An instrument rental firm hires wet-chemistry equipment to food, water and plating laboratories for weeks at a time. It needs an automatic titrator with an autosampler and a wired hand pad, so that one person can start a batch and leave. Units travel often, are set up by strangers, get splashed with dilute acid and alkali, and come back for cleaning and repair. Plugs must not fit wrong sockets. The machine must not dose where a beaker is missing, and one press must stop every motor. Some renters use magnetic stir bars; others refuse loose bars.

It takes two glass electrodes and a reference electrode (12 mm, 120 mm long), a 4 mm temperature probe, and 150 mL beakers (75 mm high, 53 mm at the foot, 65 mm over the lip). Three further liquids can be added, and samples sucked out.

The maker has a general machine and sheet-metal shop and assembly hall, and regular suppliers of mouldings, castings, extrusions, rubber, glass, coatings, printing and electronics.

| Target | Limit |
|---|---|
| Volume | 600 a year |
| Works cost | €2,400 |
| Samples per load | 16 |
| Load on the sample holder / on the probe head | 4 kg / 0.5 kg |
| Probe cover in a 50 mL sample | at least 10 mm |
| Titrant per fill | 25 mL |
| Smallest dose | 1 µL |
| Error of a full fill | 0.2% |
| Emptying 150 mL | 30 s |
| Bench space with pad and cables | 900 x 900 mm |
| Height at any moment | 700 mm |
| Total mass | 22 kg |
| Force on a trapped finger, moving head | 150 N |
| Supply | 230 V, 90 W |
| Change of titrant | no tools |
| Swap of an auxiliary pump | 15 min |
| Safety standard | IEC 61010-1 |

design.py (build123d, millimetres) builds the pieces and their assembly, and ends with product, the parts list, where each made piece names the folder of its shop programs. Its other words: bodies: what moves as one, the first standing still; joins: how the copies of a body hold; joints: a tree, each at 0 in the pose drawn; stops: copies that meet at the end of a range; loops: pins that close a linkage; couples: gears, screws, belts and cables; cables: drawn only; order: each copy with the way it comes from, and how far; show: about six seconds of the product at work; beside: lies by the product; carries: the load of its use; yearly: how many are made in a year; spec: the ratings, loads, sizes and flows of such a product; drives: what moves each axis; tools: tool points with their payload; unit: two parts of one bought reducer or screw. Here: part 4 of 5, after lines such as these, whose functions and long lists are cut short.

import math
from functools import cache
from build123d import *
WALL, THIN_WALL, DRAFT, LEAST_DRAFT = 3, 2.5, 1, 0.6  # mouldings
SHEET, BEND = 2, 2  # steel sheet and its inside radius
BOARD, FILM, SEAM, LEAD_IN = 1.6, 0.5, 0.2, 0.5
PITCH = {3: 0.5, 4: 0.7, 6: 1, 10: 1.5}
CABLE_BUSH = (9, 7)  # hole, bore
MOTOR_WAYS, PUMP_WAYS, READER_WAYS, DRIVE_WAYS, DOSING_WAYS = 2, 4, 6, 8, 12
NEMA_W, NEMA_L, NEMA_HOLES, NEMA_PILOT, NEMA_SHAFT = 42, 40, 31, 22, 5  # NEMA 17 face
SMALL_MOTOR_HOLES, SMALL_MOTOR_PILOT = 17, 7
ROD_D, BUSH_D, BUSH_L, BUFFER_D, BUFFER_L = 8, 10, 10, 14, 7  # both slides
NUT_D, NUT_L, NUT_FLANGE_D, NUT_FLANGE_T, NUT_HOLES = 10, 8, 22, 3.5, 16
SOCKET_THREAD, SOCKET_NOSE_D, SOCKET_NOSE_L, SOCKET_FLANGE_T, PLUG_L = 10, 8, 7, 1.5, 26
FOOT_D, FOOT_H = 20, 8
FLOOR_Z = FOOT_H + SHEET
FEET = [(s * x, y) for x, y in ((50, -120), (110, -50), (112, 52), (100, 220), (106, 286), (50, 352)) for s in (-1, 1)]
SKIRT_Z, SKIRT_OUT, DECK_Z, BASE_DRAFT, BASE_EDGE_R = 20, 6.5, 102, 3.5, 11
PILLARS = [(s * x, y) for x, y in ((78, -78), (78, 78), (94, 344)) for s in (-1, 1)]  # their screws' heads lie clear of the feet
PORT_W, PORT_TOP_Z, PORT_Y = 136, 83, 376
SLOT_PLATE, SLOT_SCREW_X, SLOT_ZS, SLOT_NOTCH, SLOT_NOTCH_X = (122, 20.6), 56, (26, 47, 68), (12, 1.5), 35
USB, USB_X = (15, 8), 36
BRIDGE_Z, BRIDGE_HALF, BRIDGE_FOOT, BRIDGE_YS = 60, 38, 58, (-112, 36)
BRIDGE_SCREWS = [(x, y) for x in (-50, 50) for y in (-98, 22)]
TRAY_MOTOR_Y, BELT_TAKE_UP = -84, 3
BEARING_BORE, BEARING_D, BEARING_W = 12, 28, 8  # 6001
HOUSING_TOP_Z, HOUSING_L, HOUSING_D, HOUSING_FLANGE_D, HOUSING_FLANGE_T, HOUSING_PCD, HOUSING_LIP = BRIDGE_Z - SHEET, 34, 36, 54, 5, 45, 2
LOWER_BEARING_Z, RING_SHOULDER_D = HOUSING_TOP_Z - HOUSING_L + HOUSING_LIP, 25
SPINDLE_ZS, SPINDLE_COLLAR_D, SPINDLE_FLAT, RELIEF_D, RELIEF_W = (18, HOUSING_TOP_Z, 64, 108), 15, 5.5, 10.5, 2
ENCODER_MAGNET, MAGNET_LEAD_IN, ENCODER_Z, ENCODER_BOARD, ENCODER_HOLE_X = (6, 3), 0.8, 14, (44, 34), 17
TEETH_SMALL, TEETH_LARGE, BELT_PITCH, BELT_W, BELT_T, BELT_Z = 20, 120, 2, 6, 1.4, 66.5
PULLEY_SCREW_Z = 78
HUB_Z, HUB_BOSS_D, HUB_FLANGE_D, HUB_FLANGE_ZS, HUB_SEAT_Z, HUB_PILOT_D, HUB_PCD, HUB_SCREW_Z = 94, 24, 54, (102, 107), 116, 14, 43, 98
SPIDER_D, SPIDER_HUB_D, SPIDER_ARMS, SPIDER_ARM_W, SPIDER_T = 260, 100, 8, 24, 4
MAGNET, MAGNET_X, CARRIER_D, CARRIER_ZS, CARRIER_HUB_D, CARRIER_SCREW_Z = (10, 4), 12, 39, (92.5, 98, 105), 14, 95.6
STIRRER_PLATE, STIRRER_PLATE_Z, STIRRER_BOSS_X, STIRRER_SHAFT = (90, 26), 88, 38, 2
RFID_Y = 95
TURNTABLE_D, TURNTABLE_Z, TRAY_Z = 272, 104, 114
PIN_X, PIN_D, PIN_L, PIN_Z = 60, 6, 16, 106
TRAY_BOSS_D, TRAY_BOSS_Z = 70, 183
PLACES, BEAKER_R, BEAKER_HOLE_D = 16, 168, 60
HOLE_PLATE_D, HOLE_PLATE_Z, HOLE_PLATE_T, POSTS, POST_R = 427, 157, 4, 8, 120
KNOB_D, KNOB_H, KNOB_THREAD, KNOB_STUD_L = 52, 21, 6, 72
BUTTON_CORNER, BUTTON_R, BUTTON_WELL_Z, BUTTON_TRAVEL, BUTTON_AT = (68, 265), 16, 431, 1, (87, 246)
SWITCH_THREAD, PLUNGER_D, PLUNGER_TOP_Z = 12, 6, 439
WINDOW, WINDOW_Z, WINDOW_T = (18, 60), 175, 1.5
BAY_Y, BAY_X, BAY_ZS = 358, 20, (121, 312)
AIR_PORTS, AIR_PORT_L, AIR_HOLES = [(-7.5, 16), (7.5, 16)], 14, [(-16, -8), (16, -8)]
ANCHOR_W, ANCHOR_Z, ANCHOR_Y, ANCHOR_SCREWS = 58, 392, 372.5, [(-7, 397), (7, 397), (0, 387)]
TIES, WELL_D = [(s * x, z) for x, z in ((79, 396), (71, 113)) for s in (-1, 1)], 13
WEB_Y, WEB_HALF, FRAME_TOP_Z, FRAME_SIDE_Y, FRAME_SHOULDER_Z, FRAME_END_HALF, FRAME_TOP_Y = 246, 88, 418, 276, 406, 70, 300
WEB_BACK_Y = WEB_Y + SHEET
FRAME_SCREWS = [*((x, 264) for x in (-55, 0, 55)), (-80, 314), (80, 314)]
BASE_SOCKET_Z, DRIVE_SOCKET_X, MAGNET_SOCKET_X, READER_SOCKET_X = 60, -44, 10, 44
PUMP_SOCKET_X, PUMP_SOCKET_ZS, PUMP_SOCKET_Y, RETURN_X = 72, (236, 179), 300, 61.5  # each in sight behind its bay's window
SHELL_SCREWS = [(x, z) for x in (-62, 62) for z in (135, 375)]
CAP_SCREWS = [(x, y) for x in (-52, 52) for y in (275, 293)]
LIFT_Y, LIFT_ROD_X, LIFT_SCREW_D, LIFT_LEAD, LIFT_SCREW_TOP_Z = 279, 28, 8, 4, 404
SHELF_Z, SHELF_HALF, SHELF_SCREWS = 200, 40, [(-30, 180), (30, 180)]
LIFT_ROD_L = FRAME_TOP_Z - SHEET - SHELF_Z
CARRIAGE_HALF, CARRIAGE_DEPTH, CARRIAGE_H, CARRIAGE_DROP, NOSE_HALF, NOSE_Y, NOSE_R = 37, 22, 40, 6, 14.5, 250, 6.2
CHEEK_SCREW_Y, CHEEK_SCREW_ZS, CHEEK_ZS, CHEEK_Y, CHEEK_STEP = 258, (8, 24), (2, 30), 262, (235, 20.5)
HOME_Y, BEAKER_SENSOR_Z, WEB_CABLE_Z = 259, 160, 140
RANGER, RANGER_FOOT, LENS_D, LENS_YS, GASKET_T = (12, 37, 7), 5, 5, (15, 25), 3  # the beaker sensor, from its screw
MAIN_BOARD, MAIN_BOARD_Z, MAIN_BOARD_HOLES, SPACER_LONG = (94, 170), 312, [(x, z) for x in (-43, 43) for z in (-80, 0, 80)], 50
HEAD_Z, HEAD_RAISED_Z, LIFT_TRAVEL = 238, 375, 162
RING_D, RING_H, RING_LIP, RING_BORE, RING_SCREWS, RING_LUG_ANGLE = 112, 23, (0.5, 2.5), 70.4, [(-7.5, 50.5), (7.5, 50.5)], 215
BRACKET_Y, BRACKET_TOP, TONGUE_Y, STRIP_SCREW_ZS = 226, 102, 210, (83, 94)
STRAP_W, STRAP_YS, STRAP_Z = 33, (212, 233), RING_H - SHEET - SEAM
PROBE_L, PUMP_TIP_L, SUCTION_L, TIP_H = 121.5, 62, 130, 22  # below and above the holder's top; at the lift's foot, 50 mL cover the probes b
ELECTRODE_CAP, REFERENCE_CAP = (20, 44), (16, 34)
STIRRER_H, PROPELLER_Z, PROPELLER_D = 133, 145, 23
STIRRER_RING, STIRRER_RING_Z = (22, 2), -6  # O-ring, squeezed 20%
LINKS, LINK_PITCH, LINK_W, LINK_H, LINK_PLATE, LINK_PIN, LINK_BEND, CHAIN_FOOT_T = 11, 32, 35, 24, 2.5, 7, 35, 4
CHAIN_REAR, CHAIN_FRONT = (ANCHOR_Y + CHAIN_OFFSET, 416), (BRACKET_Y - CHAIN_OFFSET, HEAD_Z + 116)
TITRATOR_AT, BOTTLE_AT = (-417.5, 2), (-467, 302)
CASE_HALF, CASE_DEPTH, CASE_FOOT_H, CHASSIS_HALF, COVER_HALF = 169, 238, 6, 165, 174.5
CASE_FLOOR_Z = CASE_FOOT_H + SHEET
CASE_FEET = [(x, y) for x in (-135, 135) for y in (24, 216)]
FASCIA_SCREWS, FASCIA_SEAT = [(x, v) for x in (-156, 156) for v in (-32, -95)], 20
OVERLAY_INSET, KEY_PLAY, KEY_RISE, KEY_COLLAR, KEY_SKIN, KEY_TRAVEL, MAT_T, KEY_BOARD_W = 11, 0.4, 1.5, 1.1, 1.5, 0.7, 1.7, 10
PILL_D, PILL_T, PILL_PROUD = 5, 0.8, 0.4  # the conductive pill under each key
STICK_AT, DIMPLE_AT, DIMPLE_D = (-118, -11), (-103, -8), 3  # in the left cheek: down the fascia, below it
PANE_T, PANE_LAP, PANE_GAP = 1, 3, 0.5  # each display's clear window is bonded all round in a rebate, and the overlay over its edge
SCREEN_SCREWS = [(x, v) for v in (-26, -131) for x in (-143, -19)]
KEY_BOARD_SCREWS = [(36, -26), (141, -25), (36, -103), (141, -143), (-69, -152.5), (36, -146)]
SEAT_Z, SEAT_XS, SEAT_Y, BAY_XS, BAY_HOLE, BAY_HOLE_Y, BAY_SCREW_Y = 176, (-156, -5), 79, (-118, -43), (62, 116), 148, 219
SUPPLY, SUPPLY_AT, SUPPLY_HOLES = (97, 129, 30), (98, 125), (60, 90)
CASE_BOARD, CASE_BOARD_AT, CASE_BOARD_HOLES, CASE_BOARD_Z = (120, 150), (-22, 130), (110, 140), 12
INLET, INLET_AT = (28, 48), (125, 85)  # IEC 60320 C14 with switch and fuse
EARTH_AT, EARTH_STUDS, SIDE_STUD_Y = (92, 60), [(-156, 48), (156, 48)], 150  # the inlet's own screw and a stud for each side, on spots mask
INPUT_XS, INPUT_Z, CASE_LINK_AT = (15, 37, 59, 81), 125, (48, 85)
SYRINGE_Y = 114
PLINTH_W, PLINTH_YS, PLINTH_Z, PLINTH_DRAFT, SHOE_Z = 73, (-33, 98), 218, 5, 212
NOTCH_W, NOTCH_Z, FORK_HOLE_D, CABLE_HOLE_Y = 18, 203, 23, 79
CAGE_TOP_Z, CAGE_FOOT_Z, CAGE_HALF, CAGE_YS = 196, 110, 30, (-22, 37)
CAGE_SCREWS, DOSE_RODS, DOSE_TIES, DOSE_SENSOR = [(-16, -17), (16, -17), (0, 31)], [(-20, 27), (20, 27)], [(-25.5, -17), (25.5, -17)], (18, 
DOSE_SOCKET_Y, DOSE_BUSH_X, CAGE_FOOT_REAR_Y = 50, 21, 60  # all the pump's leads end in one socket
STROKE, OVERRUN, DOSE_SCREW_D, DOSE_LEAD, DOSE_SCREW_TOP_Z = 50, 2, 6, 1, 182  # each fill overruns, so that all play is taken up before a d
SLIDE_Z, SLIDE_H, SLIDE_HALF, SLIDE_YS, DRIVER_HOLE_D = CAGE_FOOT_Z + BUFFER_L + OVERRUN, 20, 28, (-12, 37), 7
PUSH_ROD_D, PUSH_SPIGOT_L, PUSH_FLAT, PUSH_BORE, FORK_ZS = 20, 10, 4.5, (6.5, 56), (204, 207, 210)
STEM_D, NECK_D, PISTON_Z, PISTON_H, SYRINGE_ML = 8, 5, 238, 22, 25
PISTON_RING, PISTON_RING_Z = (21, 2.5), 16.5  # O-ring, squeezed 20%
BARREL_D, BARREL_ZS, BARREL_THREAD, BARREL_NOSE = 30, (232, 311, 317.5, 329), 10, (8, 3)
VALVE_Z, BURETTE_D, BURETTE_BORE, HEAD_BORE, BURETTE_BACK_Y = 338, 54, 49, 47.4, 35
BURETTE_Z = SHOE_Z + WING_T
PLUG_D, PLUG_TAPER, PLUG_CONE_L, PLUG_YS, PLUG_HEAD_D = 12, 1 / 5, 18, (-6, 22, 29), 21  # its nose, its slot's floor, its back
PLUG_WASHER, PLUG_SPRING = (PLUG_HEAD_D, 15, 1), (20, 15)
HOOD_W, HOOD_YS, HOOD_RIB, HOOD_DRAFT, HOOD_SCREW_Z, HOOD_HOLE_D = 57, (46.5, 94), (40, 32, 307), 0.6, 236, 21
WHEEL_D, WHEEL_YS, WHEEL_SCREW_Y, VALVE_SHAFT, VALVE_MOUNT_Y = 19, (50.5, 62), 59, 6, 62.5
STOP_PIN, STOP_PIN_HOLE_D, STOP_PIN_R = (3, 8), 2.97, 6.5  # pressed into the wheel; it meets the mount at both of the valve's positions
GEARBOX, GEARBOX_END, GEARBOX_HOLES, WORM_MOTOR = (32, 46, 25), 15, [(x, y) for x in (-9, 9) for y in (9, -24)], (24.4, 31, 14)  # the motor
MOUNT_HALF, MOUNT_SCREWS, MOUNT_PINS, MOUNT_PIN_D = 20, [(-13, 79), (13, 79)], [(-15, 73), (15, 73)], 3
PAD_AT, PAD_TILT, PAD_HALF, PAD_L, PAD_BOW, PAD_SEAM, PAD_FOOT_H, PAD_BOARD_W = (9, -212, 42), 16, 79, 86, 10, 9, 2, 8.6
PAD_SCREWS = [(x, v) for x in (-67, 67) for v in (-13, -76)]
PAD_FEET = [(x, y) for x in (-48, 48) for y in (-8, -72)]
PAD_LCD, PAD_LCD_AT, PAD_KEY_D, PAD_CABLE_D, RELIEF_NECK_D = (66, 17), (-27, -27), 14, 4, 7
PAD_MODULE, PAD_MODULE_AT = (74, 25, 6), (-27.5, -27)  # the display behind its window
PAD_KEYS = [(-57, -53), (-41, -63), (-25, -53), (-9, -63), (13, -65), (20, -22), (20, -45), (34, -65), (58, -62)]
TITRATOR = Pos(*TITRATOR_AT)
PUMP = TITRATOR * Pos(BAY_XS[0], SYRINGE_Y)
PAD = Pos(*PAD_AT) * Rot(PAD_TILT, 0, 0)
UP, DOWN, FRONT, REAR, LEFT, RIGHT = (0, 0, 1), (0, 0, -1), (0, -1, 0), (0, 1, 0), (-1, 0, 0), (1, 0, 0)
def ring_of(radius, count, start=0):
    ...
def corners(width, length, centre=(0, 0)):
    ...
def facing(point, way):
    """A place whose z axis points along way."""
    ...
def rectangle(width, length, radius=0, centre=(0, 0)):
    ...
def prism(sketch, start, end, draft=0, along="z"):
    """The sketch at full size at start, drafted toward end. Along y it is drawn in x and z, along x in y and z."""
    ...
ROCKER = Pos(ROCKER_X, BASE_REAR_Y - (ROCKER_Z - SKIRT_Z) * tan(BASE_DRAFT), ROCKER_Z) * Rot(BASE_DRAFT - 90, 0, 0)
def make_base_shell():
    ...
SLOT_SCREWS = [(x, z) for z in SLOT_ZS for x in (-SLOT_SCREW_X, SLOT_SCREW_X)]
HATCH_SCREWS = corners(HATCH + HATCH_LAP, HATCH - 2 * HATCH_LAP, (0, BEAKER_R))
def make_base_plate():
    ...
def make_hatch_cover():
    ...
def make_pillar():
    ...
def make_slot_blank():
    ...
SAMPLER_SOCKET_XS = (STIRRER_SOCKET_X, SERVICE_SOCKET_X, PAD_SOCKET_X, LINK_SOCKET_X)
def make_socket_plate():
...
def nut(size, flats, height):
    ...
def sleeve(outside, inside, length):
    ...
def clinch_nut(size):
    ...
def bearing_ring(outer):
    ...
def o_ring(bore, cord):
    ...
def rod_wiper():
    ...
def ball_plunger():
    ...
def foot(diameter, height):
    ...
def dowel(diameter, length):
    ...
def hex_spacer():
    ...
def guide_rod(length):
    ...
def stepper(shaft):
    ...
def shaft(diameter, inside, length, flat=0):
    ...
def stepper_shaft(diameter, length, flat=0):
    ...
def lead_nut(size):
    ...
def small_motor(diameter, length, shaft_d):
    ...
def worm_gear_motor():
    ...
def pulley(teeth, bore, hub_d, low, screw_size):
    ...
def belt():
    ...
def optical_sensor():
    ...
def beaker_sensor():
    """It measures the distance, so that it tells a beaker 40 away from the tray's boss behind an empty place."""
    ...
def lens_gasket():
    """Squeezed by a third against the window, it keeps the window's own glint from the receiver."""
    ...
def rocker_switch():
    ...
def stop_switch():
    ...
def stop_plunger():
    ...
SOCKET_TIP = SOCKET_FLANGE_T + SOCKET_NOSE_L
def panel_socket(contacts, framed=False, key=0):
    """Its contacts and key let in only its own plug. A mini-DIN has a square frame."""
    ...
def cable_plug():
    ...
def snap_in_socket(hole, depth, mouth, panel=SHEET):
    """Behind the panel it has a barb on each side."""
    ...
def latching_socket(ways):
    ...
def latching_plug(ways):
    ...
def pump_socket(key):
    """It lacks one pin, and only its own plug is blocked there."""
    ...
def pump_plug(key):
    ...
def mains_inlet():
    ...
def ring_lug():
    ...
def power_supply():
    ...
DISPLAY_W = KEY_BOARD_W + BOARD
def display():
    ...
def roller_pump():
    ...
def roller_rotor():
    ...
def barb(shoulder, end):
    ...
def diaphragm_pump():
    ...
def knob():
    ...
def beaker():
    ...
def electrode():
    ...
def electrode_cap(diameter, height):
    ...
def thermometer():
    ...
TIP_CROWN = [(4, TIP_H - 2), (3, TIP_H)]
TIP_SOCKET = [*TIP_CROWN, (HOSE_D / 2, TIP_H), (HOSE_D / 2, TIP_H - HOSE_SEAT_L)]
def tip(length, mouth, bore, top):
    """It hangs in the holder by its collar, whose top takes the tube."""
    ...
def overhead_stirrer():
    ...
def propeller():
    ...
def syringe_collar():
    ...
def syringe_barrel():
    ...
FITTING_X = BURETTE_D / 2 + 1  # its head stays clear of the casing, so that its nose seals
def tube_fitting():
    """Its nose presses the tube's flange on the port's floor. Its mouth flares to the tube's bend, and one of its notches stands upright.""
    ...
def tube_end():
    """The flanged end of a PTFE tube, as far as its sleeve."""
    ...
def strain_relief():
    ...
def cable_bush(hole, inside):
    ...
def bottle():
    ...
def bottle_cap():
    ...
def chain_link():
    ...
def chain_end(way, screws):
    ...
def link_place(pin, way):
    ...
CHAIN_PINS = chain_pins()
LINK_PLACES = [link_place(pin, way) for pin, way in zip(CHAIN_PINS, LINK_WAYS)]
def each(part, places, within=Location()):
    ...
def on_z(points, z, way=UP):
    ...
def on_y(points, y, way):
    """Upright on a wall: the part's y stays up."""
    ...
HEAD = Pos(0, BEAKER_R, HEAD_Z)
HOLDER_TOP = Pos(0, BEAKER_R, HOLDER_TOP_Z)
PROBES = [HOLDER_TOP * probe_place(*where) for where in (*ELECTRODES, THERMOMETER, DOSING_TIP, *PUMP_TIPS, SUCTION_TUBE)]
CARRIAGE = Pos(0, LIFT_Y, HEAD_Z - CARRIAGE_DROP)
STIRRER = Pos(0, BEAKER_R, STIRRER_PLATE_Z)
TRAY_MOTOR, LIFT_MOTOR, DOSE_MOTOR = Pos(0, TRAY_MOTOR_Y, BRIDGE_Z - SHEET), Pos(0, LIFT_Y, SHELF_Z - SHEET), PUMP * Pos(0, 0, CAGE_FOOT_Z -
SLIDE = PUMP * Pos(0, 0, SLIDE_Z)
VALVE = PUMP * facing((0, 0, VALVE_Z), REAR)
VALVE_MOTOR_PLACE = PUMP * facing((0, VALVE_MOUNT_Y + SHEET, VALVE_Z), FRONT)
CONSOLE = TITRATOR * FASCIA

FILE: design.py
EARTHS = [TITRATOR * place for place in on_y([EARTH_AT, *EARTH_STUDS], CASE_DEPTH - SHEET, FRONT) + [place * Rot(0, 0, 180) for place in on_z(SIDE_STUDS, CASE_FLOOR_Z + SHEET)]]
STICK = CONSOLE * facing((0.4 - COVER_HALF, *STICK_AT), LEFT)
PAD_CABLE = PAD * facing((0, 0, -PAD_SEAM - RELIEF_NECK_D / 2), REAR)
BLANK = TITRATOR * Pos(BAY_XS[1], SYRINGE_Y)
PUMP_PLATES = on_y(BAYS, BAY_Y, REAR)
PUMPS = on_y(BAYS[:3], BAY_Y + SHEET, REAR)
SAMPLER_SOCKETS = on_y([(x, SLOT_ZS[0]) for x in SAMPLER_SOCKET_XS], PORT_Y + SHEET, REAR)
TITRATOR_SOCKETS = [TITRATOR * place for place in on_y(INPUTS, CASE_DEPTH + SHEET, REAR) + on_y([CASE_LINK_AT], CASE_DEPTH, REAR)]
FITTINGS = [PUMP * Plane((s * FITTING_X, 0, VALVE_Z), x_dir=(0, s, 0), z_dir=(s, 0, 0)).location for s in (-1, 1)]
SMALL_MOTOR_SCREWS = [(-SMALL_MOTOR_HOLES / 2, 0), (SMALL_MOTOR_HOLES / 2, 0)]
ENCODER_POSTS = [(-ENCODER_HOLE_X, 0), (ENCODER_HOLE_X, 0)]
BEARING_ZS = (LOWER_BEARING_Z, HOUSING_TOP_Z - BEARING_W)
MAIN_BOARD_Y = WEB_BACK_Y + SPACER_LONG
DOSE_ROD_L, PLUG_SPRING_Y = CAGE_TOP_Z - CAGE_FOOT_Z, PLUG_YS[2] + PLUG_WASHER[2]
STIRRER_MOTOR, LARGE_HUB_D, SMALL_HUB_D = (24.4, 31), 25, 16
TURNED_OVER = Rot(0, 180, 0)
DRIVE_SOCKET, MAGNET_SOCKET, READER_SOCKET = on_y([(x, BASE_SOCKET_Z) for _, x in BASE_SOCKETS], WEB_Y, FRONT)
MOTOR_SOCKETS = [*on_y(BAY_SOCKETS, PUMP_SOCKET_Y, REAR), MAGNET_SOCKET]
DOSING_SOCKET = PUMP * facing((0, DOSE_SOCKET_Y, CAGE_FOOT_Z - SHEET), DOWN)
BEAKER_SENSOR = facing((0, WEB_Y, BEAKER_SENSOR_Z), FRONT)
KEYMATS, PAD_KEYMAT = CONSOLE * Pos(0, 0, -KEY_BOARD_W), PAD * Pos(0, 0, -PAD_BOARD_W)

if __name__ == "__main__":
    bush, buffer, sensor = sleeve(BUSH_D + 0.08, ROD_D + 0.04, BUSH_L), sleeve(BUFFER_D, ROD_D - 0.1, BUFFER_L), optical_sensor()
    pillar, standoff, socket_nut = make_pillar(), sleeve(4.2, 3, 6), nut(SOCKET_THREAD, 16, 5)
    assembly = Compound(children=[
        Pos() * make_base_plate(),  # Base plate-1
        *each(foot(FOOT_D, FOOT_H), on_z(FEET, FOOT_H)),  # Sampler foot
        *each(pillar, on_z(PILLARS, FLOOR_Z) + on_y(TIES, WEB_BACK_Y, REAR)),  # Pillar
        *each(screw(4, 10), on_z(PILLARS, FOOT_H, DOWN) + on_z(PILLARS, DECK_Z) + on_y(TIES, WEB_Y, FRONT) + on_y(TIES, WELL_Y, REAR)),  # Pillar screw
        Pos() * make_base_shell(),  # Base shell-1
        ROCKER * Rot(0, 0, 90) * rocker_switch(),  # Power switch-1
        *each(make_slot_blank(), on_y([(0, z) for z in SLOT_ZS[1:]], PORT_Y, REAR)),  # Slot blank
        facing((0, PORT_Y, SLOT_ZS[0]), REAR) * make_socket_plate(),  # Socket plate-1
        *each(screw(3, 6), on_y(SLOT_SCREWS, PORT_Y + SHEET, REAR)),  # Slot screw
        *each(clinch_nut(3), on_y(SLOT_SCREWS, PORT_Y - SHEET, FRONT) + on_y(BOARD_POSTS, WEB_Y, FRONT) + on_z(HATCH_SCREWS, FLOOR_Z)),  # Sampler clinch nut
        Pos(0, 0, FOOT_H - SHEET) * make_hatch_cover(),  # Hatch cover-1
        *each(screw(3, 6), on_z(HATCH_SCREWS, FOOT_H - SHEET, DOWN)),  # Hatch screw
        *each(clinch_nut(4), on_z(BRIDGE_SCREWS + FRAME_SCREWS, FLOOR_Z + SHEET) + on_y(SHELF_SCREWS, WEB_BACK_Y + SHEET, REAR)),  # Frame clinch nut
        SAMPLER_SOCKETS[0] * panel_socket(4, framed=True),  # Mini-DIN socket-1
        SAMPLER_SOCKETS[1] * panel_socket(6, framed=True),  # Service socket-1
        SAMPLER_SOCKETS[2] * panel_socket(4),  # Pad socket-1
        *each(panel_socket(5), SAMPLER_SOCKETS[3:] + TITRATOR_SOCKETS[4:]),  # Threaded socket
        TITRATOR_SOCKETS[0] * panel_socket(2, key=-80),  # Temperature socket-1
        TITRATOR_SOCKETS[1] * panel_socket(2, key=30),  # Reference socket-1
        TITRATOR_SOCKETS[2] * panel_socket(2, key=-30),  # First electrode socket-1
        TITRATOR_SOCKETS[3] * panel_socket(2, key=80),  # Second electrode socket-1
        *each(socket_nut, [place * Pos(0, 0, -SHEET - 5) * Rot(0, 0, 30) for place in SAMPLER_SOCKETS + TITRATOR_SOCKETS]),  # Socket nut
        SAMPLER_SOCKETS[0] * cable_plug(),  # Mini-DIN plug-1
        SAMPLER_SOCKETS[2] * cable_plug(),  # Pad plug-1
        *each(cable_plug(), SAMPLER_SOCKETS[3:] + TITRATOR_SOCKETS[4:]),  # Threaded plug
        TITRATOR_SOCKETS[0] * cable_plug(),  # Temperature plug-1
        TITRATOR_SOCKETS[1] * cable_plug(),  # Reference plug-1
        TITRATOR_SOCKETS[2] * cable_plug(),  # First electrode plug-1
        TITRATOR_SOCKETS[3] * cable_plug(),  # Second electrode plug-1
        facing((USB_X, PORT_Y + SHEET, SLOT_ZS[0]), REAR) * snap_in_socket(USB, 18, rectangle(8.4, 2.6, 1.2)),  # USB socket-1
        Pos() * make_drive_bridge(),  # Drive bridge-1
        *each(screw(4, 6), on_z(BRIDGE_SCREWS, FOOT_H, DOWN)),  # Bridge screw
        Pos(0, 0, HOUSING_TOP_Z) * make_bearing_housing(),  # Bearing housing-1
        *each(screw(4, 8), on_z(ring_of(HOUSING_PCD / 2, 4, 45), BRIDGE_Z)),  # Housing screw
        *each(bearing_ring(outer=True), [Pos(0, 0, z) for z in BEARING_ZS]),  # Bearing outer ring
        *each(bearing_ring(outer=False), [Pos(0, 0, z) for z in BEARING_ZS]),  # Bearing inner ring
        Pos(0, 0, LOWER_BEARING_Z + BEARING_W) * make_bearing_spacer(),  # Bearing spacer-1
        Pos() * make_spindle(),  # Spindle-1
        Pos(0, 0, LOWER_BEARING_Z - 6) * nut(BEARING_BORE, 18, 6),  # Spindle nut-1
        Pos(0, 0, SPINDLE_ZS[0]) * sleeve(ENCODER_MAGNET[0] - 0.05, 0, ENCODER_MAGNET[1]),  # Encoder magnet-1
        Pos(0, 0, ENCODER_Z) * make_encoder_board(),  # Encoder board-1
        *each(standoff, on_z(ENCODER_POSTS, FOOT_H) + [TITRATOR * place for place in on_z(CASE_BOARD_POSTS, CASE_FOOT_H)]),  # Standoff
        *each(screw(3, 6), on_z(ENCODER_POSTS, ENCODER_Z + BOARD) + on_y(BOARD_POSTS, MAIN_BOARD_Y + BOARD, REAR) + [TITRATOR * place for place in on_z(CASE_BOARD_POSTS, CASE_BOARD_Z + BOARD)]),  # Board screw
        TRAY_MOTOR * stepper(NEMA_SHAFT),  # Tray motor-1
        TRAY_MOTOR * stepper_shaft(NEMA_SHAFT, 24, 15),  # Tray motor shaft-1
        *each(screw(3, 6), [motor * place for motor in (TRAY_MOTOR, LIFT_MOTOR, DOSE_MOTOR) for place in on_z(corners(NEMA_HOLES, NEMA_HOLES), SHEET)]),  # Stepper screw
        Pos(0, TRAY_MOTOR_Y) * pulley(TEETH_SMALL, NEMA_SHAFT + 0.02, SMALL_HUB_D, BELT_Z - 2, 3),  # Small pulley-1
        Pos() * pulley(TEETH_LARGE, BEARING_BORE, LARGE_HUB_D, SPINDLE_ZS[2], 4),  # Large pulley-1
        Pos() * belt(),  # Belt-1
        *each(set_screw(3, 6), [facing((NEMA_SHAFT / 2 + 5.5, TRAY_MOTOR_Y, PULLEY_SCREW_Z), RIGHT), SLIDE * facing((0, -PUSH_FLAT - 6, PUSH_SCREW_Z), FRONT), PUMP * facing((0, WHEEL_SCREW_Y, VALVE_Z + VALVE_SHAFT / 2 + 5.5), UP)]),  # Small set screw
        *each(set_screw(4, 6), [facing((SPINDLE_FLAT + 6, 0, z), RIGHT) for z in (PULLEY_SCREW_Z, HUB_SCREW_Z)]),  # Large set screw
        Pos() * make_hub(),  # Hub-1
        Pos(0, 0, HUB_FLANGE_ZS[1]) * make_spider(),  # Spider-1
        *each(screw(4, 8), on_z(SPIDER_SCREWS, HUB_FLANGE_ZS[1] + SPIDER_T)),  # Spider screw
        Pos() * make_turntable(),  # Turntable-1
        *each(screw(4, 16), on_z(TURNTABLE_SCREWS, HUB_TOP_Z)),  # Turntable screw
        *each(dowel(PIN_D, PIN_L), on_z(TRAY_PINS, PIN_Z)),  # Tray pin
        Pos() * make_tray_dish(),  # Tray dish-1
        Pos(0, 0, HOLE_PLATE_Z) * make_hole_plate(),  # Hole plate-1
        *each(screw(4.2, 13), on_z(TRAY_POSTS, HOLE_PLATE_Z + HOLE_PLATE_T)),  # Hole plate screw
        Pos(0, 0, TRAY_BOSS_Z) * knob(),  # Tray knob-1
        Pos(0, RFID_Y, TRAY_Z + WALL) * sleeve(25, 0, 1.5),  # Tray tag-1
        Pos(0, RFID_Y, DECK_Z - WALL) * prism(rectangle(40, 30, 2), -5, 0),  # Tag reader-1
        *each(beaker(), on_z(BEAKER_PLACES, TRAY_Z + WALL)),  # Beaker
        STIRRER * make_stirrer_plate(),  # Stirrer plate-1
        *each(screw(2.9, 9.5), on_z([(-STIRRER_BOSS_X, 0), (STIRRER_BOSS_X, 0)], 0, DOWN), STIRRER),  # Stirrer plate screw
        STIRRER * small_motor(*STIRRER_MOTOR, STIRRER_SHAFT),  # Stirrer motor-1
        STIRRER * shaft(STIRRER_SHAFT, STIRRER_MOTOR[1] - 4, 14),  # Stirrer motor shaft-1
        *each(screw(3, 6), [STIRRER * place for place in on_z(SMALL_MOTOR_SCREWS, SHEET)] + [VALVE_MOTOR_PLACE * place for place in on_z(GEARBOX_HOLES, SHEET)]),  # Small motor screw
        Pos(0, BEAKER_R) * make_magnet_carrier(),  # Magnet carrier-1
        *each(set_screw(3, 6), [facing((s * (STIRRER_SHAFT / 2 + 6), BEAKER_R, CARRIER_SCREW_Z), (s, 0, 0)) for s in (-1, 1)]),  # Carrier set screw
        *each(sleeve(MAGNET[0] - 0.05, 0, MAGNET[1]), on_z([(-MAGNET_X, BEAKER_R), (MAGNET_X, BEAKER_R)], CARRIER_ZS[2] - MAGNET[1])),  # Stirrer magnet
        Pos() * make_tower_frame(),  # Tower frame-1
        *each(screw(4, 6), on_z(FRAME_SCREWS, FOOT_H, DOWN) + on_y(SHELF_SCREWS, WEB_Y, FRONT)),  # Frame screw
        DRIVE_SOCKET * latching_socket(DRIVE_WAYS),  # Drive socket-1
        DRIVE_SOCKET * latching_plug(DRIVE_WAYS),  # Drive plug-1
        READER_SOCKET * latching_socket(READER_WAYS),  # Reader socket-1
        READER_SOCKET * latching_plug(READER_WAYS),  # Reader plug-1
        MAGNET_SOCKET * latching_socket(MOTOR_WAYS),  # Motor socket-1
        MAGNET_SOCKET * latching_plug(MOTOR_WAYS),  # Motor plug-1
        MOTOR_SOCKETS[0] * pump_socket(0),  # First pump socket-1
        MOTOR_SOCKETS[1] * pump_socket(1),  # Second pump socket-1
        MOTOR_SOCKETS[2] * pump_socket(2),  # Third pump socket-1
        MOTOR_SOCKETS[3] * pump_socket(3),  # Fourth pump socket-1
        MOTOR_SOCKETS[0] * pump_plug(0),  # First pump plug-1
        MOTOR_SOCKETS[1] * pump_plug(1),  # Second pump plug-1
        MOTOR_SOCKETS[2] * pump_plug(2),  # Third pump plug-1
        MOTOR_SOCKETS[3] * pump_plug(3),  # Fourth pump plug-1
        Pos() * make_motor_shelf(),  # Motor shelf-1
        LIFT_MOTOR * stepper(LIFT_SCREW_D),  # Lift motor-1
        LIFT_MOTOR * stepper_shaft(LIFT_SCREW_D, LIFT_SCREW_TOP_Z - SHELF_Z + SHEET),  # Lift screw-1
        CARRIAGE * lead_nut(LIFT_SCREW_D),  # Lift nut-1
        *each(screw(3, 8), [block * place for block in (CARRIAGE, SLIDE) for place in on_z(NUT_SCREWS, -NUT_FLANGE_T, DOWN)]),  # Nut screw
        *each(guide_rod(LIFT_ROD_L), on_z(LIFT_RODS, SHELF_Z)),  # Lift rod
        *each(screw(4, 10), on_z(LIFT_RODS, SHELF_Z - SHEET, DOWN) + on_z(LIFT_RODS, FRAME_TOP_Z) + [PUMP * place for place in on_z(DOSE_RODS + DOSE_TIES, CAGE_FOOT_Z - SHEET, DOWN) + on_z(DOSE_RODS + DOSE_TIES, CAGE_TOP_Z + SHEET)]),  # Rod screw
        *each(buffer, on_z(LIFT_RODS, SHELF_Z) + on_z(LIFT_RODS, FRAME_TOP_Z - SHEET, DOWN) + [PUMP * place for place in on_z(DOSE_RODS, CAGE_FOOT_Z) + on_z(DOSE_RODS, CAGE_TOP_Z, DOWN)]),  # Buffer
        CARRIAGE * make_carriage(),  # Carriage-1
        *each(bush, on_z(LIFT_RODS, HEAD_Z - CARRIAGE_DROP) + on_z(LIFT_RODS, HEAD_Z - CARRIAGE_DROP + CARRIAGE_H, DOWN) + [SLIDE * place for place in on_z(DOSE_RODS, 0) + on_z(DOSE_RODS, SLIDE_H, DOWN)]),  # Guide bush
        BEAKER_SENSOR * beaker_sensor(),  # Beaker sensor-1
        BEAKER_SENSOR * Pos(0, 0, RANGER[2]) * lens_gasket(),  # Lens gasket-1
        *each(sensor, [facing((0, HOME_Y, FRAME_TOP_Z - SHEET), DOWN), PUMP * facing((*DOSE_SENSOR, CAGE_TOP_Z), DOWN) * Rot(0, 0, 90)]),  # Optical sensor
        *each(screw(3, 6), [facing((0, WEB_BACK_Y, BEAKER_SENSOR_Z), REAR), Pos(0, HOME_Y, FRAME_TOP_Z), PUMP * Pos(*DOSE_SENSOR, CAGE_TOP_Z + SHEET)]),  # Sensor screw
        *each(hex_spacer(), on_y(BOARD_POSTS, WEB_BACK_Y, REAR)),  # Board spacer
        *each(make_sampler_board(), on_y([(0, MAIN_BOARD_Z)], MAIN_BOARD_Y, REAR)),  # Sampler board
        Pos() * make_tower_front(),  # Tower front-1
        facing((0, WINDOW_Y, WINDOW_Z), FRONT) * make_sensor_window(),  # Sensor window-1
        *each(screw(2.9, 9.5), on_y(SHELL_SCREWS, WEB_BACK_Y, REAR) + on_z(CAP_SCREWS, FRAME_TOP_Z - SHEET, DOWN)),  # Tower screw
        Pos() * make_tower_rear(),  # Tower rear-1
        *each(make_bay_cover(), BAY_SIDES),  # Bay cover
        *each(make_roller_pump_plate(), PUMP_PLATES[:3]),  # Roller pump plate
        PUMP_PLATES[3] * make_diaphragm_pump_plate(),  # Diaphragm pump plate-1
        *each(screw(2.9, 9.5), on_y(BAY_SCREWS, BAY_Y + SHEET, REAR)),  # Bay screw
        *each(roller_pump(), PUMPS),  # Roller pump
        *each(roller_rotor(), PUMPS),  # Roller pump rotor
        PUMP_PLATES[3] * diaphragm_pump(),  # Diaphragm pump-1
        *each(screw(3, 6), [plate * place for plate in PUMP_PLATES[:3] for place in on_z(PUMP_HOLES, 0, DOWN)] + [PUMP_PLATES[3] * place for place in on_z(AIR_HOLES, SHEET)]),  # Pump screw
        Pos() * make_tower_cap(),  # Tower cap-1
        *each(stop_switch(), on_z(BUTTONS, BUTTON_WELL_Z)),  # Stop switch
        *each(stop_plunger(), on_z(BUTTONS, BUTTON_WELL_Z)),  # Stop plunger
        *each(nut(SWITCH_THREAD, 18, 6), on_z(BUTTONS, BUTTON_WELL_Z - WALL - 6)),  # Switch nut
        Pos() * make_left_button(),  # Left button-1
        Pos() * make_right_button(),  # Right button-1
        Pos(0, 0, HEAD_Z) * make_head_bracket(),  # Head bracket-1
        Pos(0, 0, HEAD_Z) * make_arm_bumper(),  # Arm bumper-1
        *each(screw(3, 8), [facing((s * (NOSE_HALF + SHEET), CHEEK_SCREW_Y, HEAD_Z + z), (s, 0, 0)) for s in (-1, 1) for z in CHEEK_SCREW_ZS]),  # Cheek screw
        HEAD * make_head_ring(),  # Head ring-1
        HEAD * Pos(0, 0, STRAP_Z) * make_ring_strap(),  # Ring strap-1
        *each(screw(3, 25), on_z(RING_SCREW_PLACES, HEAD_Z + STRAP_Z + SHEET)),  # Ring screw
        HEAD * Pos(0, 0, RING_H) * make_electrode_holder(),  # Electrode holder-1
        *each(electrode(), PROBES[:2]),  # Electrode
        *each(electrode_cap(*ELECTRODE_CAP), PROBES[:2]),  # Electrode cap
        PROBES[2] * electrode(),  # Reference electrode-1
        PROBES[2] * electrode_cap(*REFERENCE_CAP),  # Reference cap-1
        PROBES[3] * thermometer(),  # Temperature probe-1
        PROBES[4] * tip(PROBE_L, 1.8, 0.8, TIP_CROWN),  # Dosing tip-1
        *each(tip(PUMP_TIP_L, 3, 2, TIP_SOCKET), PROBES[5:8]),  # Pump tip
        PROBES[8] * tip(SUCTION_L, 3.6, 2.5, barb(4, TIP_H)),  # Suction tube-1
        HOLDER_TOP * overhead_stirrer(),  # Overhead stirrer-1
        HOLDER_TOP * Pos(0, 0, STIRRER_RING_Z) * o_ring(*STIRRER_RING),  # Stirrer ring-1
        HOLDER_TOP * Rot(180, 0, 0) * shaft(3, 20, 40),  # Overhead stirrer shaft-1
        Pos(0, BEAKER_R, PROPELLER_Z) * propeller(),  # Propeller-1
        link_place(CHAIN_PINS[0], UP) * chain_end(-1, [(z - CHAIN_REAR[1], x) for x, z in ANCHOR_SCREWS]),  # Chain rear end-1
        *each(chain_link(), LINK_PLACES),  # Chain link
        link_place(CHAIN_PINS[-1], DOWN) * chain_end(1, [(CHAIN_FRONT[1] - HEAD_Z - z, 0) for z in STRIP_SCREW_ZS]),  # Chain front end-1
        *each(screw(2.9, 13), on_y(ANCHOR_SCREWS, ANCHOR_Y + CHAIN_FOOT_T, REAR)),  # Anchor screw
        *each(screw(3, 10), on_y([(0, HEAD_Z + z) for z in STRIP_SCREW_ZS], BRACKET_Y - CHAIN_FOOT_T, FRONT)),  # Chain screw
        *each(nut(3, 5.5, 2.4), on_y([(0, HEAD_Z + z) for z in STRIP_SCREW_ZS], BRACKET_Y + SHEET, REAR)),  # Chain nut
        TITRATOR * make_chassis(),  # Chassis-1
        *each(foot(FOOT_D, CASE_FOOT_H), on_z(CASE_FEET, CASE_FOOT_H), TITRATOR),  # Titrator foot
        TITRATOR * make_left_side(),  # Left side-1
        TITRATOR * make_right_side(),  # Right side-1
        *each(screw(3, 6), on_z(SIDE_SCREWS + SUPPLY_SCREWS, CASE_FOOT_H, DOWN), TITRATOR),  # Chassis screw
        TITRATOR * Pos(*SUPPLY_AT, CASE_FLOOR_Z) * power_supply(),  # Power supply-1
        *each(mains_inlet(), on_y([INLET_AT], CASE_DEPTH, REAR), TITRATOR),  # Mains inlet-1
        *each(screw(4, 8), on_y([EARTH_AT], CASE_DEPTH, REAR), TITRATOR),  # Earth screw-1
        *each(sleeve(4, 0, 10), [place * Pos(0, 0, -SHEET) for place in EARTHS[1:]]),  # Earth stud
        *each(sleeve(8, 4.3, 0.5), EARTHS),  # Earth lock washer
        *each(ring_lug(), [place * Pos(0, 0, 0.5) for place in EARTHS]),  # Earth lug
        *each(nut(4, 7, 3.2), [place * Pos(0, 0, 1.3) for place in EARTHS]),  # Earth nut
        *each(clinch_nut(3), on_z(SIDE_SCREWS, CASE_FLOOR_Z + SHEET) + on_y(DECK_SCREWS, CASE_DEPTH - SHEET, FRONT), TITRATOR),  # Case clinch nut
        *each(make_input_panel(), on_y([INPUT_AT], CASE_DEPTH, REAR), TITRATOR),  # Input panel-1
        *each(clinch_nut(3), on_y(INPUT_SCREWS, CASE_DEPTH - SHEET, FRONT), TITRATOR),  # Panel clinch nut
        *each(screw(3, 6), on_y(INPUT_SCREWS, CASE_DEPTH + SHEET, REAR), TITRATOR),  # Panel screw
        TITRATOR * Pos(*CASE_BOARD_AT, CASE_BOARD_Z) * make_titrator_board(),  # Titrator board-1
        CONSOLE * make_fascia(),  # Fascia-1
        STICK * snap_in_socket(USB, 18, rectangle(12.5, 5), WALL + 0.15),  # Stick socket-1
        CONSOLE * Pos(0, 0, -FILM - PANE_T) * make_display_window(),  # Display window-1
        CONSOLE * Pos(0, 0, -FILM) * make_overlay(),  # Overlay-1
        KEYMATS * make_cursor_keymat(),  # Cursor keymat-1
        KEYMATS * make_number_keymat(),  # Number keymat-1
        *each(sleeve(PILL_D, 0, PILL_T), [KEYMATS * place for place in on_z(CURSOR_PILLS + NUMBER_PILLS, KEY_TRAVEL)] + [PAD_KEYMAT * place for place in on_z(PAD_KEYS, KEY_TRAVEL)]),  # Key pill
        KEYMATS * TURNED_OVER * make_key_board(),  # Key board-1
        CONSOLE * display(),  # Display-1
        *each(screw(2.9, 8), on_z(KEY_BOARD_SCREWS, -DISPLAY_W, DOWN), CONSOLE),  # Key board screw
        *each(screw(2.9, 9.5), on_z(SCREEN_SCREWS, -DISPLAY_W - BOARD, DOWN) + on_z(FASCIA_SCREWS, -FASCIA_SEAT - SHEET, DOWN), CONSOLE),  # Fascia screw
        TITRATOR * make_deck(),  # Deck-1
        *each(screw(3, 8), on_y(DECK_SCREWS, CASE_DEPTH + WALL + 0.35, REAR), TITRATOR),  # Deck screw
        BLANK * make_blank_support(),  # Blank support-1
        PUMP * make_pump_plinth(),  # Pump plinth-1
        *each(screw(2.9, 9.5), on_z(BAY_BOSSES, SEAT_Z + THIN_WALL), TITRATOR),  # Locking screw
        PUMP * Pos(0, 0, CAGE_TOP_Z) * make_cage_top(),  # Cage top-1
        PUMP * Pos(0, 0, CAGE_FOOT_Z - SHEET) * make_cage_foot(),  # Cage foot-1
        DOSING_SOCKET * latching_socket(DOSING_WAYS),  # Dosing socket-1

        DOSING_SOCKET * latching_plug(DOSING_WAYS),  # Dosing plug-1
        *each(screw(2.9, 9.5), on_z(CAGE_SCREWS, CAGE_TOP_Z, DOWN) + on_z(MOUNT_SCREWS, PLINTH_Z + SHEET), PUMP),  # Plinth screw
        *each(guide_rod(DOSE_ROD_L), on_z(DOSE_RODS + DOSE_TIES, CAGE_FOOT_Z), PUMP),  # Dosing rod
        DOSE_MOTOR * stepper(DOSE_SCREW_D),  # Dosing motor-1
        DOSE_MOTOR * stepper_shaft(DOSE_SCREW_D, DOSE_SCREW_TOP_Z - CAGE_FOOT_Z + SHEET),  # Dosing screw-1
        SLIDE * lead_nut(DOSE_SCREW_D),  # Dosing nut-1
        SLIDE * make_dosing_slide(),  # Dosing slide-1
        PUMP * make_push_rod(),  # Push rod-1
        PUMP * Pos(0, 0, CAGE_TOP_Z + SHEET) * rod_wiper(),  # Rod wiper-1
        PUMP * Pos(0, CATCH_Y, CATCH_Z) * ball_plunger(),  # Burette catch-1
        PUMP * make_valve_mount(),  # Valve mount-1
        PUMP * facing((0, MOUNT_REAR_Y - SHEET, HOOD_SCREW_Z), FRONT) * clinch_nut(3),  # Hood clinch nut-1
        *each(cable_bush(*CABLE_BUSH), [PUMP * Pos(0, CABLE_HOLE_Y, PLINTH_Z), facing((0, WEB_Y, WEB_CABLE_Z), REAR), PUMP * Pos(DOSE_BUSH_X, DOSE_SOCKET_Y, CAGE_FOOT_Z - SHEET)]),  # Cable bush
        VALVE_MOTOR_PLACE * worm_gear_motor(),  # Valve motor-1
        VALVE_MOTOR_PLACE * Rot(0, 0, 90) * shaft(VALVE_SHAFT, GEARBOX[2] - 4, 8, 7),  # Valve motor shaft-1
        PUMP * facing((0, WHEEL_YS[1], VALVE_Z), FRONT) * make_valve_wheel(),  # Valve wheel-1
        PUMP * facing((0, VALVE_MOUNT_Y + SHEET - SEAM, VALVE_Z - STOP_PIN_R), FRONT) * dowel(*STOP_PIN),  # Stop pin-1
        PUMP * make_pump_hood(),  # Pump hood-1
        PUMP * facing((0, HOOD_SCREW_Y + 0.03, HOOD_SCREW_Z), REAR) * screw(3, 8),  # Hood screw-1
        PUMP * make_burette_casing(),  # Burette casing-1
        PUMP * make_burette_base(),  # Burette base-1
        PUMP * Pos(0, 0, BURETTE_Z) * make_light_screen(),  # Light screen-1
        VALVE * make_valve_body(),  # Valve body-1
        VALVE * make_valve_plug(),  # Valve plug-1
        VALVE * make_valve_stem(),  # Valve stem-1
        VALVE * Pos(0, 0, PLUG_YS[2]) * sleeve(*PLUG_WASHER),  # Plug washer-1
        VALVE * Pos(0, 0, PLUG_SPRING_Y) * sleeve(*PLUG_SPRING, BURETTE_BACK_Y - PLUG_SPRING_Y),  # Plug spring-1
        VALVE * Pos(0, 0, BURETTE_BACK_Y) * make_valve_cap(),  # Valve cap-1
        *each(screw(2.9, 9.5), on_z(CAP_SCREW_PLACES, BURETTE_BACK_Y + THIN_WALL), VALVE),  # Valve cap screw
        PUMP * syringe_barrel(),  # Syringe barrel-1
        PUMP * syringe_collar(),  # Syringe collar-1
        PUMP * Pos(0, 0, PISTON_Z) * make_piston(),  # Piston-1
        PUMP * Pos(0, 0, PISTON_Z + PISTON_RING_Z) * o_ring(*PISTON_RING),  # Piston ring-1
        PUMP * make_piston_rod(),  # Piston rod-1
        *each(tube_fitting(), FITTINGS),  # Tube fitting
        *each(tube_end(), FITTINGS),  # Tube end
        *each(make_tube_lock(), FITTINGS),  # Tube lock
        Pos(*BOTTLE_AT) * bottle(),  # Bottle-1
        Pos(*BOTTLE_AT) * bottle_cap(),  # Bottle cap-1
        PAD * make_pad_bottom(),  # Pad bottom-1
        PAD_CABLE * strain_relief(),  # Strain relief-1
        PAD * make_pad_top(),  # Pad top-1
        PAD * Pos(0, 0, -2 * FILM) * make_pad_window(),  # Pad window-1
        PAD * Pos(0, 0, -FILM) * make_pad_overlay(),  # Pad overlay-1
        PAD_KEYMAT * make_pad_keymat(),  # Pad keymat-1
        PAD_KEYMAT * TURNED_OVER * make_pad_board(),  # Pad board-1
        PAD_KEYMAT * prism(rectangle(*PAD_MODULE[:2], 1, PAD_MODULE_AT), 0, PAD_MODULE[2]),  # Pad display-1
        *each(screw(2.2, 8), on_z(PAD_SCREWS, -PAD_SCREW_W, DOWN), PAD),  # Pad screw
        *each(foot(10, PAD_FOOT_H), on_z(PAD_FEET, PAD_FOOT_H), Pos(*PAD_AT[:2])),  # Pad foot
    ])


# ======== Product


def made(material, finish, *names, **more):
    return {name: {"folder": name.lower().replace(" ", "_"), "material": material, "finish": finish, **more} for name in names}


def standard(catalogue, *names):
    return {name: {"bought": catalogue} for name in names}


def bought(catalogue, material, finish, grams, *threads, **more):
    return {"bought": catalogue, "material": material, "finish": finish, "grams": grams, **({"threads": list(threads)} if threads else {}), **more}


def thread(size, start, end, at=(0, 0), male=False, pitch=None):
    return {"male": male, "d": size, "pitch": pitch or PITCH[size], "from": [*at, start], "to": [*at, end]}


def cross_thread(size, start, end, z):
    return {"male": False, "d": size, "pitch": PITCH[size], "from": [start, 0, z], "to": [end, 0, z]}


def copies(name, first, last=None):
    return [f"{name}-{i}" for i in range(first, (last or first) + 1)]


def one(*names):
    return [f"{name}-1" for name in names]


def put(names, way=None, travel=40, **more):
    step = {"put": [names] if isinstance(names, str) else names}
    return {**step, **({"from": list(way), "travel": travel} if way else {}), **more}


def group(name, *steps):
    return {"group": name, "steps": list(steps)}


def point(place, *local):
    return tuple((place * Pos(*local)).position)


def way_of(place, sign=1):
    return tuple(Plane(place).z_dir * sign)


def hinge(name, moves, at, axis, on="frame", **more):
    return {"name": name, "type": "hinge", "on": on, "moves": moves, "at": at, "axis": axis, **more}


def joined(how, firsts, seconds):
    count = max(len(firsts), len(seconds))
    return [[firsts[i % len(firsts)], seconds[i % len(seconds)], how] for i in range(count)]


SAMPLER_GREY, TITRATOR_GREY, WHITE, BLACK = "#d6d5d1 plastic", "#c9c7c0 plastic", "#ececea plastic", "#16171a plastic"
NEMA_THREADS = [thread(3, 0, -5.5, p) for p in corners(NEMA_HOLES, NEMA_HOLES)]
SMALL_MOTOR_THREADS = [thread(3, 0, -5, p) for p in SMALL_MOTOR_SCREWS]
SOCKET_MALE = thread(SOCKET_THREAD, 0, -12, male=True, pitch=0.75)
TRAY_STEPPER = "stepper motor NEMA 17, 0.4 N m, 1.2 A"
LIFT_DRIVE = "lead screw stepper NEMA 17, 0.4 N m, 1.2 A, with Tr8 x 4 (P2) lead screw and polymer nut"
DOSE_DRIVE = "lead screw stepper NEMA 17, 0.4 N m, 1.2 A, with Tr6 x 1 lead screw and preloaded nut"
STIR_MOTOR, VALVE_GEAR_MOTOR = "DC motor 370, 24 V 3 W", "worm gear motor 46 x 32 with 370 motor and encoder, 24 V 3 W, 0.6 N m, 15 rpm, shaft 6 x 8"
ROLLER_PUMP, PROPELLER_STIRRER = "peristaltic pump with gear motor 24 V 6 W, 220 mL/min", "overhead stirrer motor 24 V 3 W, 2500 rpm"
STOP_SWITCH, CHAIN = "push switch M12, one normally closed and one normally open contact, 24 V 3 A, with three-colour lamp", "cable chain 24 x 35, pitch 32, with end brackets"
CHAIN_BODIES = [f"link {i + 1}" for i in range(LINKS)]
SYRINGE = "syringe barrel 25 mL, precision bore, ground and honed, with bonded collar"
PILL_MATS = len(CURSOR_PILLS) * one("Cursor keymat") + len(NUMBER_PILLS) * one("Number keymat") + len(PAD_KEYS) * one("Pad keymat")
CONSOLE_PILLS, LATCHED = len(CURSOR_PILLS + NUMBER_PILLS), {"Motor": MOTOR_WAYS, "Reader": READER_WAYS, "Drive": DRIVE_WAYS, "Dosing": DOSING_WAYS}
PROBE_SOCKETS, PROBE_PLUGS = ([f"{probe} {end}" for probe in ("Temperature", "Reference", "First electrode", "Second electrode")] for end in ("socket", "plug"))
PUMP_SOCKETS, PUMP_PLUGS = ([f"{count} pump {end}" for count in ("First", "Second", "Third", "Fourth")] for end in ("socket", "plug"))
LIFT_RANGE = [HEAD_RAISED_Z - LIFT_TRAVEL - HEAD_Z, HEAD_RAISED_Z - HEAD_Z]
EARTH_STACK = ("Earth lock washer", "Earth lug", "Earth nut")
SYRINGE_MOUTH = point(PUMP, 0, 0, BARREL_ZS[2])
INTO_CONSOLE, INTO_PAD = way_of(CONSOLE, -1), way_of(PAD, -1)

PIECES = {
    **made("ABS", SAMPLER_GREY, "Base shell", "Turntable", "Tray dish", "Tower front", "Tower rear", "Tower cap", "Bay cover"),
    **made("ABS", WHITE, "Head ring", "Pad top", "Pad bottom"),
    **made("ABS V0", TITRATOR_GREY, "Fascia", "Deck", "Blank support", "Pump plinth"),
    **made("ABS", TITRATOR_GREY, "Pump hood", "Burette casing", "Burette base", "Valve cap"),
    **made("ABS", BLACK, "Tube lock"),
    **made("PC", "#c2dccd plastic", "Left button", "Right button"),
    **made("PC", "#dfe4ee plastic", "Overlay", "Pad overlay"),
    **made("silicone", "#27508f plastic", "Cursor keymat"),
    **made("silicone", "#c3cad4 plastic", "Number keymat", "Pad keymat"),
    **made("acrylic", "#4a6cc8 plastic", "Hole plate"),
    **made("acrylic", BLACK, "Sensor window", "Light screen"),
    **made("PVC", WHITE, "Electrode holder", "Magnet carrier"),
    **made("acetal (POM)", WHITE, "Valve stem"),
    **made("PC", "clear", "Display window", "Pad window"),
    **made("PC V0", BLACK, "Input panel"),
    **made("rubber EPDM", "black rubber", "Arm bumper"),
    **made("PTFE", WHITE, "Valve body", "Valve plug", "Piston"),
    **made("steel DC01", "zinc steel", "Base plate", "Hatch cover", "Drive bridge", "Motor shelf", "Stirrer plate", "Cage top", "Cage foot", "Valve mount"),
    **made("steel DC01", "#d6d5d1 paint", "Tower frame", "Slot blank", "Socket plate", "Roller pump plate", "Diaphragm pump plate"),
    **made("steel DC01", "#b9b7af paint", "Chassis", "Left side", "Right side"),
    **made("stainless steel 304", "stainless steel", "Head bracket", "Ring strap"),
    **made("stainless steel 303", "stainless steel", "Spindle"),
    **made("stainless steel 316", "stainless steel", "Push rod", "Piston rod"),
    **made("aluminium 5052-H32", "aluminium", "Spider"),
    **made("aluminium 6061-T6", "aluminium", "Pillar", "Bearing housing", "Bearing spacer", "Hub", "Carriage", "Dosing slide", "Valve wheel"),
    **made("FR4", "green plastic", "Sampler board", "Encoder board", "Titrator board", "Key board", "Pad board"),
    # Set screws, the spindle's nut and the screws of motors and lead nuts go in with thread locker
    **standard("ISO7380 M3x6 A2", "Slot screw", "Board screw", "Stepper screw", "Small motor screw", "Sensor screw", "Pump screw", "Chassis screw", "Hatch screw", "Panel screw"),
    **standard("ISO7380 M3x8 A2", "Nut screw", "Cheek screw", "Deck screw", "Hood screw"),
    **standard("ISO7380 M3x10 A2", "Chain screw"),
    **standard("ISO4032 M3", "Chain nut"),
    **standard("ISO7380 M3x25 A2", "Ring screw"),
    **standard("ISO7380 M4x6 A2", "Bridge screw", "Frame screw"),
    **standard("ISO7380 M4x8 A2", "Housing screw", "Spider screw", "Earth screw"),
    **standard("ISO7380 M4x10 A2", "Pillar screw", "Rod screw"),
    **standard("ISO7380 M4x16 A2", "Turntable screw"),
    **standard("ISO2338 3x8 A2", "Stop pin"),
    **standard("TAPPING 2.2x8 A2", "Pad screw"),
    **standard("TAPPING 2.9x8 A2", "Key board screw"),
    **standard("TAPPING 2.9x9.5 A2", "Stirrer plate screw", "Tower screw", "Bay screw", "Fascia screw", "Locking screw", "Plinth screw", "Valve cap screw"),
    **standard("TAPPING 2.9x13 A2", "Anchor screw"),
    **standard("TAPPING 4.2x13 A2", "Hole plate screw"),
    **standard("ISO4026 M3x6 A2", "Small set screw", "Carrier set screw"),
    **standard("ISO4026 M4x6 A2", "Large set screw"),
    **standard("CLINCH M3", "Sampler clinch nut", "Case clinch nut", "Panel clinch nut", "Hood clinch nut"),
    **standard("CLINCH M4", "Frame clinch nut"),
    **standard("STUD M4x10", "Earth stud"),
    **standard("ISO4032 M4", "Earth nut"),
    **standard("ISO4035 M10x0.75", "Socket nut"),
    **standard("ISO4035 M12x1", "Spindle nut", "Switch nut"),
    **standard("STANDOFF M3x6", "Standoff"),
    **standard("BEARING 6001", "Bearing outer ring", "Bearing inner ring"),
    **standard("MAGNET 10x4", "Stirrer magnet"),  # one with its north pole up, the other with its south pole
    **standard("FOOT 20x8", "Sampler foot"),
    **standard("FOOT 20x6", "Titrator foot"),
    **standard("FOOT 10x2", "Pad foot"),
    **standard("SWITCH rocker", "Power switch"),
    "Encoder magnet": bought("disc magnet 6 x 3, NdFeB N35H, magnetised diametrically", "magnet NdFeB", "chrome", 0.6),
    "Piston ring": bought("O-ring 21 x 2.5, FKM", "rubber", "black rubber", 0.7),
    "Stirrer ring": bought("O-ring 22 x 2, FKM", "rubber", "black rubber", 0.4),
    "Rod wiper": bought("rod wiper ring 20 x 27 x 3, FKM", "rubber", "black rubber", 1.3),
    "Burette catch": bought("press-fit ball plunger 6 x 7, acetal with stainless spring, 6.5 to 13 N", "acetal", WHITE, 0.3),
    "Plug washer": bought("shim ring DIN 988 15 x 21 x 1, A4", "stainless steel 316", "stainless steel", 1.3),
    "Tray pin": bought("knurled pin 6 x 16, A2", "stainless steel", "stainless steel", 3.5),
    "Board spacer": bought("hexagon spacer M3 x 50, male and female", "brass", "nickel", 10, thread(3, 0, -5, male=True), thread(3, SPACER_LONG, SPACER_LONG - 8)),
    "Mini-DIN socket": bought("panel socket, mini-DIN 4-pin", "brass", "nickel", 6, SOCKET_MALE),
    "Service socket": bought("panel socket, mini-DIN 6-pin", "brass", "nickel", 6, SOCKET_MALE),
    "Mini-DIN plug": bought("cable plug, mini-DIN 4-pin", "PVC", BLACK, 6),
    **{name: bought(f"PTFE-insulated screened panel socket, 2-pin, key {key}", "brass", "nickel", 8, SOCKET_MALE) for key, name in zip("ABCD", PROBE_SOCKETS)},
    **{name: bought(f"push-on screened plug of a probe's lead, 2-pin, key {key}", "PVC", BLACK, 8) for key, name in zip("ABCD", PROBE_PLUGS)},
    "Threaded socket": bought("panel socket M8, B-coded, 5-pin, 24 V 4 A", "brass", "nickel", 8, SOCKET_MALE, thread(SOCKET_NOSE_D, SOCKET_FLANGE_T, SOCKET_TIP, male=True, pitch=1)),
    "Threaded plug": bought("cable plug M8, B-coded, 5-pin, 24 V 4 A", "PVC", BLACK, 10, thread(SOCKET_NOSE_D, SOCKET_FLANGE_T, SOCKET_TIP, pitch=1)),
    "Pad socket": bought("panel socket M8, A-coded, 4-pin", "brass", "nickel", 8, SOCKET_MALE, thread(SOCKET_NOSE_D, SOCKET_FLANGE_T, SOCKET_TIP, male=True, pitch=1)),
    "Pad plug": bought("cable plug M8, A-coded, 4-pin", "PVC", BLACK, 10, thread(SOCKET_NOSE_D, SOCKET_FLANGE_T, SOCKET_TIP, pitch=1)),
    **{f"{name} socket": bought(f"snap-in panel socket, keyed, {ways}-pin, pitch 3, 5 A", "PA6", BLACK, 1 + ways / 4) for name, ways in LATCHED.items()},
    **{f"{name} plug": bought(f"latching cable plug, keyed, {ways}-pin, pitch 3, 5 A", "PA6", BLACK, 1 + ways / 4) for name, ways in LATCHED.items()},
    **{name: bought(f"snap-in panel socket, keyed, {PUMP_WAYS}-pin, pitch 3, 5 A, without pin {key}", "PA6", BLACK, 1 + PUMP_WAYS / 4) for key, name in enumerate(PUMP_SOCKETS, 1)},
    **{name: bought(f"latching cable plug, keyed, {PUMP_WAYS}-pin, pitch 3, 5 A, blocked at pin {key}", "PA6", BLACK, 1 + PUMP_WAYS / 4) for key, name in enumerate(PUMP_PLUGS, 1)},
    "Key pill": bought("conductive carbon pill 5 x 0.8", "silicone", "black rubber", 0.02),
    "USB socket": bought("snap-in panel socket, USB type C", "PA6", BLACK, 5),
    "Stick socket": bought("snap-in panel socket, USB type A, with serial host controller 5 V 0.5 W", "PA6", BLACK, 7),
    "Mains inlet": bought("snap-in inlet IEC C14 with switch and fuse, 250 V 2 A", "PA6", BLACK, 35),
    "Earth lock washer": bought("serrated lock washer DIN 6798 A 4.3", "spring steel", "zinc steel", 0.1),
    "Earth lug": bought("crimp ring lug M4", "copper", "tin", 1),
    "Power supply": bought("enclosed power supply 100-240 V to 24 V, 100 W", "aluminium", "aluminium", 340, *(thread(3, 0, 5, p) for p in corners(*SUPPLY_HOLES))),
    "Display": bought("colour display module 5.7 inch, 320 x 240, 5 V 2 W", "glass", "#3a1f6b plastic", 230),
    "Pad display": bought("backlit chip-on-glass display module 2 x 16, 74 x 25 x 6, I2C, 5 V 0.2 W", "glass", "#6f7fa3 plastic", 18),
    "Tray motor": bought(TRAY_STEPPER, "steel", "blackened steel", 275, *NEMA_THREADS),
    "Tray motor shaft": bought(TRAY_STEPPER, "steel", "steel", 9),
    "Lift motor": bought(LIFT_DRIVE, "steel", "blackened steel", 275, *NEMA_THREADS),
    "Lift screw": bought(LIFT_DRIVE, "stainless steel", "stainless steel", 80),
    "Lift nut": bought(LIFT_DRIVE, "acetal", BLACK, 2),
    "Dosing motor": bought(DOSE_DRIVE, "steel", "blackened steel", 275, *NEMA_THREADS),
    "Dosing screw": bought(DOSE_DRIVE, "stainless steel", "stainless steel", 21),
    "Dosing nut": bought(DOSE_DRIVE, "bronze", "brass", 12),
    "Stirrer motor": bought(STIR_MOTOR, "steel", "zinc steel", 50, *SMALL_MOTOR_THREADS),
    "Stirrer motor shaft": bought(STIR_MOTOR, "steel", "steel", 1),
    "Valve motor": bought(VALVE_GEAR_MOTOR, "steel", "zinc steel", 165, *(thread(3, 0, -6, p) for p in GEARBOX_HOLES)),
    "Valve motor shaft": bought(VALVE_GEAR_MOTOR, "steel", "steel", 6),
    "Roller pump": bought(ROLLER_PUMP, "PC", WHITE, 120, *(thread(3, 0, 5, p) for p in PUMP_HOLES)),
    "Roller pump rotor": bought(ROLLER_PUMP, "acetal", BLACK, 5),
    "Diaphragm pump": bought("diaphragm pump 24 V 6 W, 450 mL/min", "PP", WHITE, 110, *(thread(3, 0, -6, p) for p in AIR_HOLES)),
    "Overhead stirrer": bought(PROPELLER_STIRRER, "PP", WHITE, 90),
    "Overhead stirrer shaft": bought(PROPELLER_STIRRER, "stainless steel", "stainless steel", 3.3),
    "Propeller": bought("push-on stirrer propeller 23 mm", "PP", BLACK, 2),
    "Small pulley": bought("timing pulley GT2, 20 teeth, bore 5", "aluminium", "aluminium", 7, cross_thread(3, NEMA_SHAFT / 2, SMALL_HUB_D / 2, PULLEY_SCREW_Z)),
    "Large pulley": bought("timing pulley GT2, 120 teeth, bore 12", "aluminium", "aluminium", 120, cross_thread(4, BEARING_BORE / 2, LARGE_HUB_D / 2, PULLEY_SCREW_Z)),
    "Belt": bought("timing belt GT2, 320 x 6", "rubber", "black rubber", 3),
    "Lift rod": bought("hardened guide rod 8 h6 x 216, ends tapped M4", "steel", "chrome", 82, thread(4, 0, 12), thread(4, LIFT_ROD_L, LIFT_ROD_L - 12)),
    "Dosing rod": bought("hardened guide rod 8 h6 x 86, ends tapped M4", "steel", "chrome", 31, thread(4, 0, 12), thread(4, DOSE_ROD_L, DOSE_ROD_L - 12)),
    "Guide bush": bought("polymer plain bearing 8 x 10 x 10", "acetal", "#d8c98c plastic", 0.4),
    "Buffer": bought("hard polyamide stop ring 7.9 x 14 x 7", "PA6", BLACK, 0.8),  # 200 N squeeze a pair by less than 0.05, and each sensor and the syringe's roof lie 1 beyond
    "Cable bush": bought("push-in cable grommet for a 9 mm hole", "rubber", "black rubber", 0.2),
    "Strain relief": bought("strain relief grommet, moulded on the pad's 4 mm cable", "TPE", SAMPLER_GREY, 0.5),
    "Optical sensor": bought("infrared reflective sensor 5 V 0.1 W", "PC", BLACK, 3, thread(3, 0, 5)),
    "Beaker sensor": bought("infrared distance sensor with background suppression, 20 to 60 mm, 5 V 0.1 W", "PC", BLACK, 5, thread(3, 0, 5)),
    "Lens gasket": bought("self-adhesive foam lens gasket, 3 thick", "foam", "black rubber", 0.05),
    "Tag reader": bought("RFID reader module 13.56 MHz, 5 V 0.3 W", "PC", BLACK, 8),
    "Tray tag": bought("sealed RFID disc 25 mm, self-adhesive", "PC", WHITE, 1),
    "Stop switch": bought(STOP_SWITCH, "brass", "nickel", 7, thread(SWITCH_THREAD, 0, -12, male=True, pitch=1)),
    "Stop plunger": bought(STOP_SWITCH, "PC", "clear", 1),
    "Tray knob": bought("lobed knob 52 mm with stud M6 x 72", "PA6", BLACK, 45, thread(KNOB_THREAD, -40, -KNOB_STUD_L, male=True)),
    "Beaker": bought("plastic beaker 150 mL", "PP", "clear", 14),  # a stir bar goes in only when the magnetic stirrer is used in place of the propeller
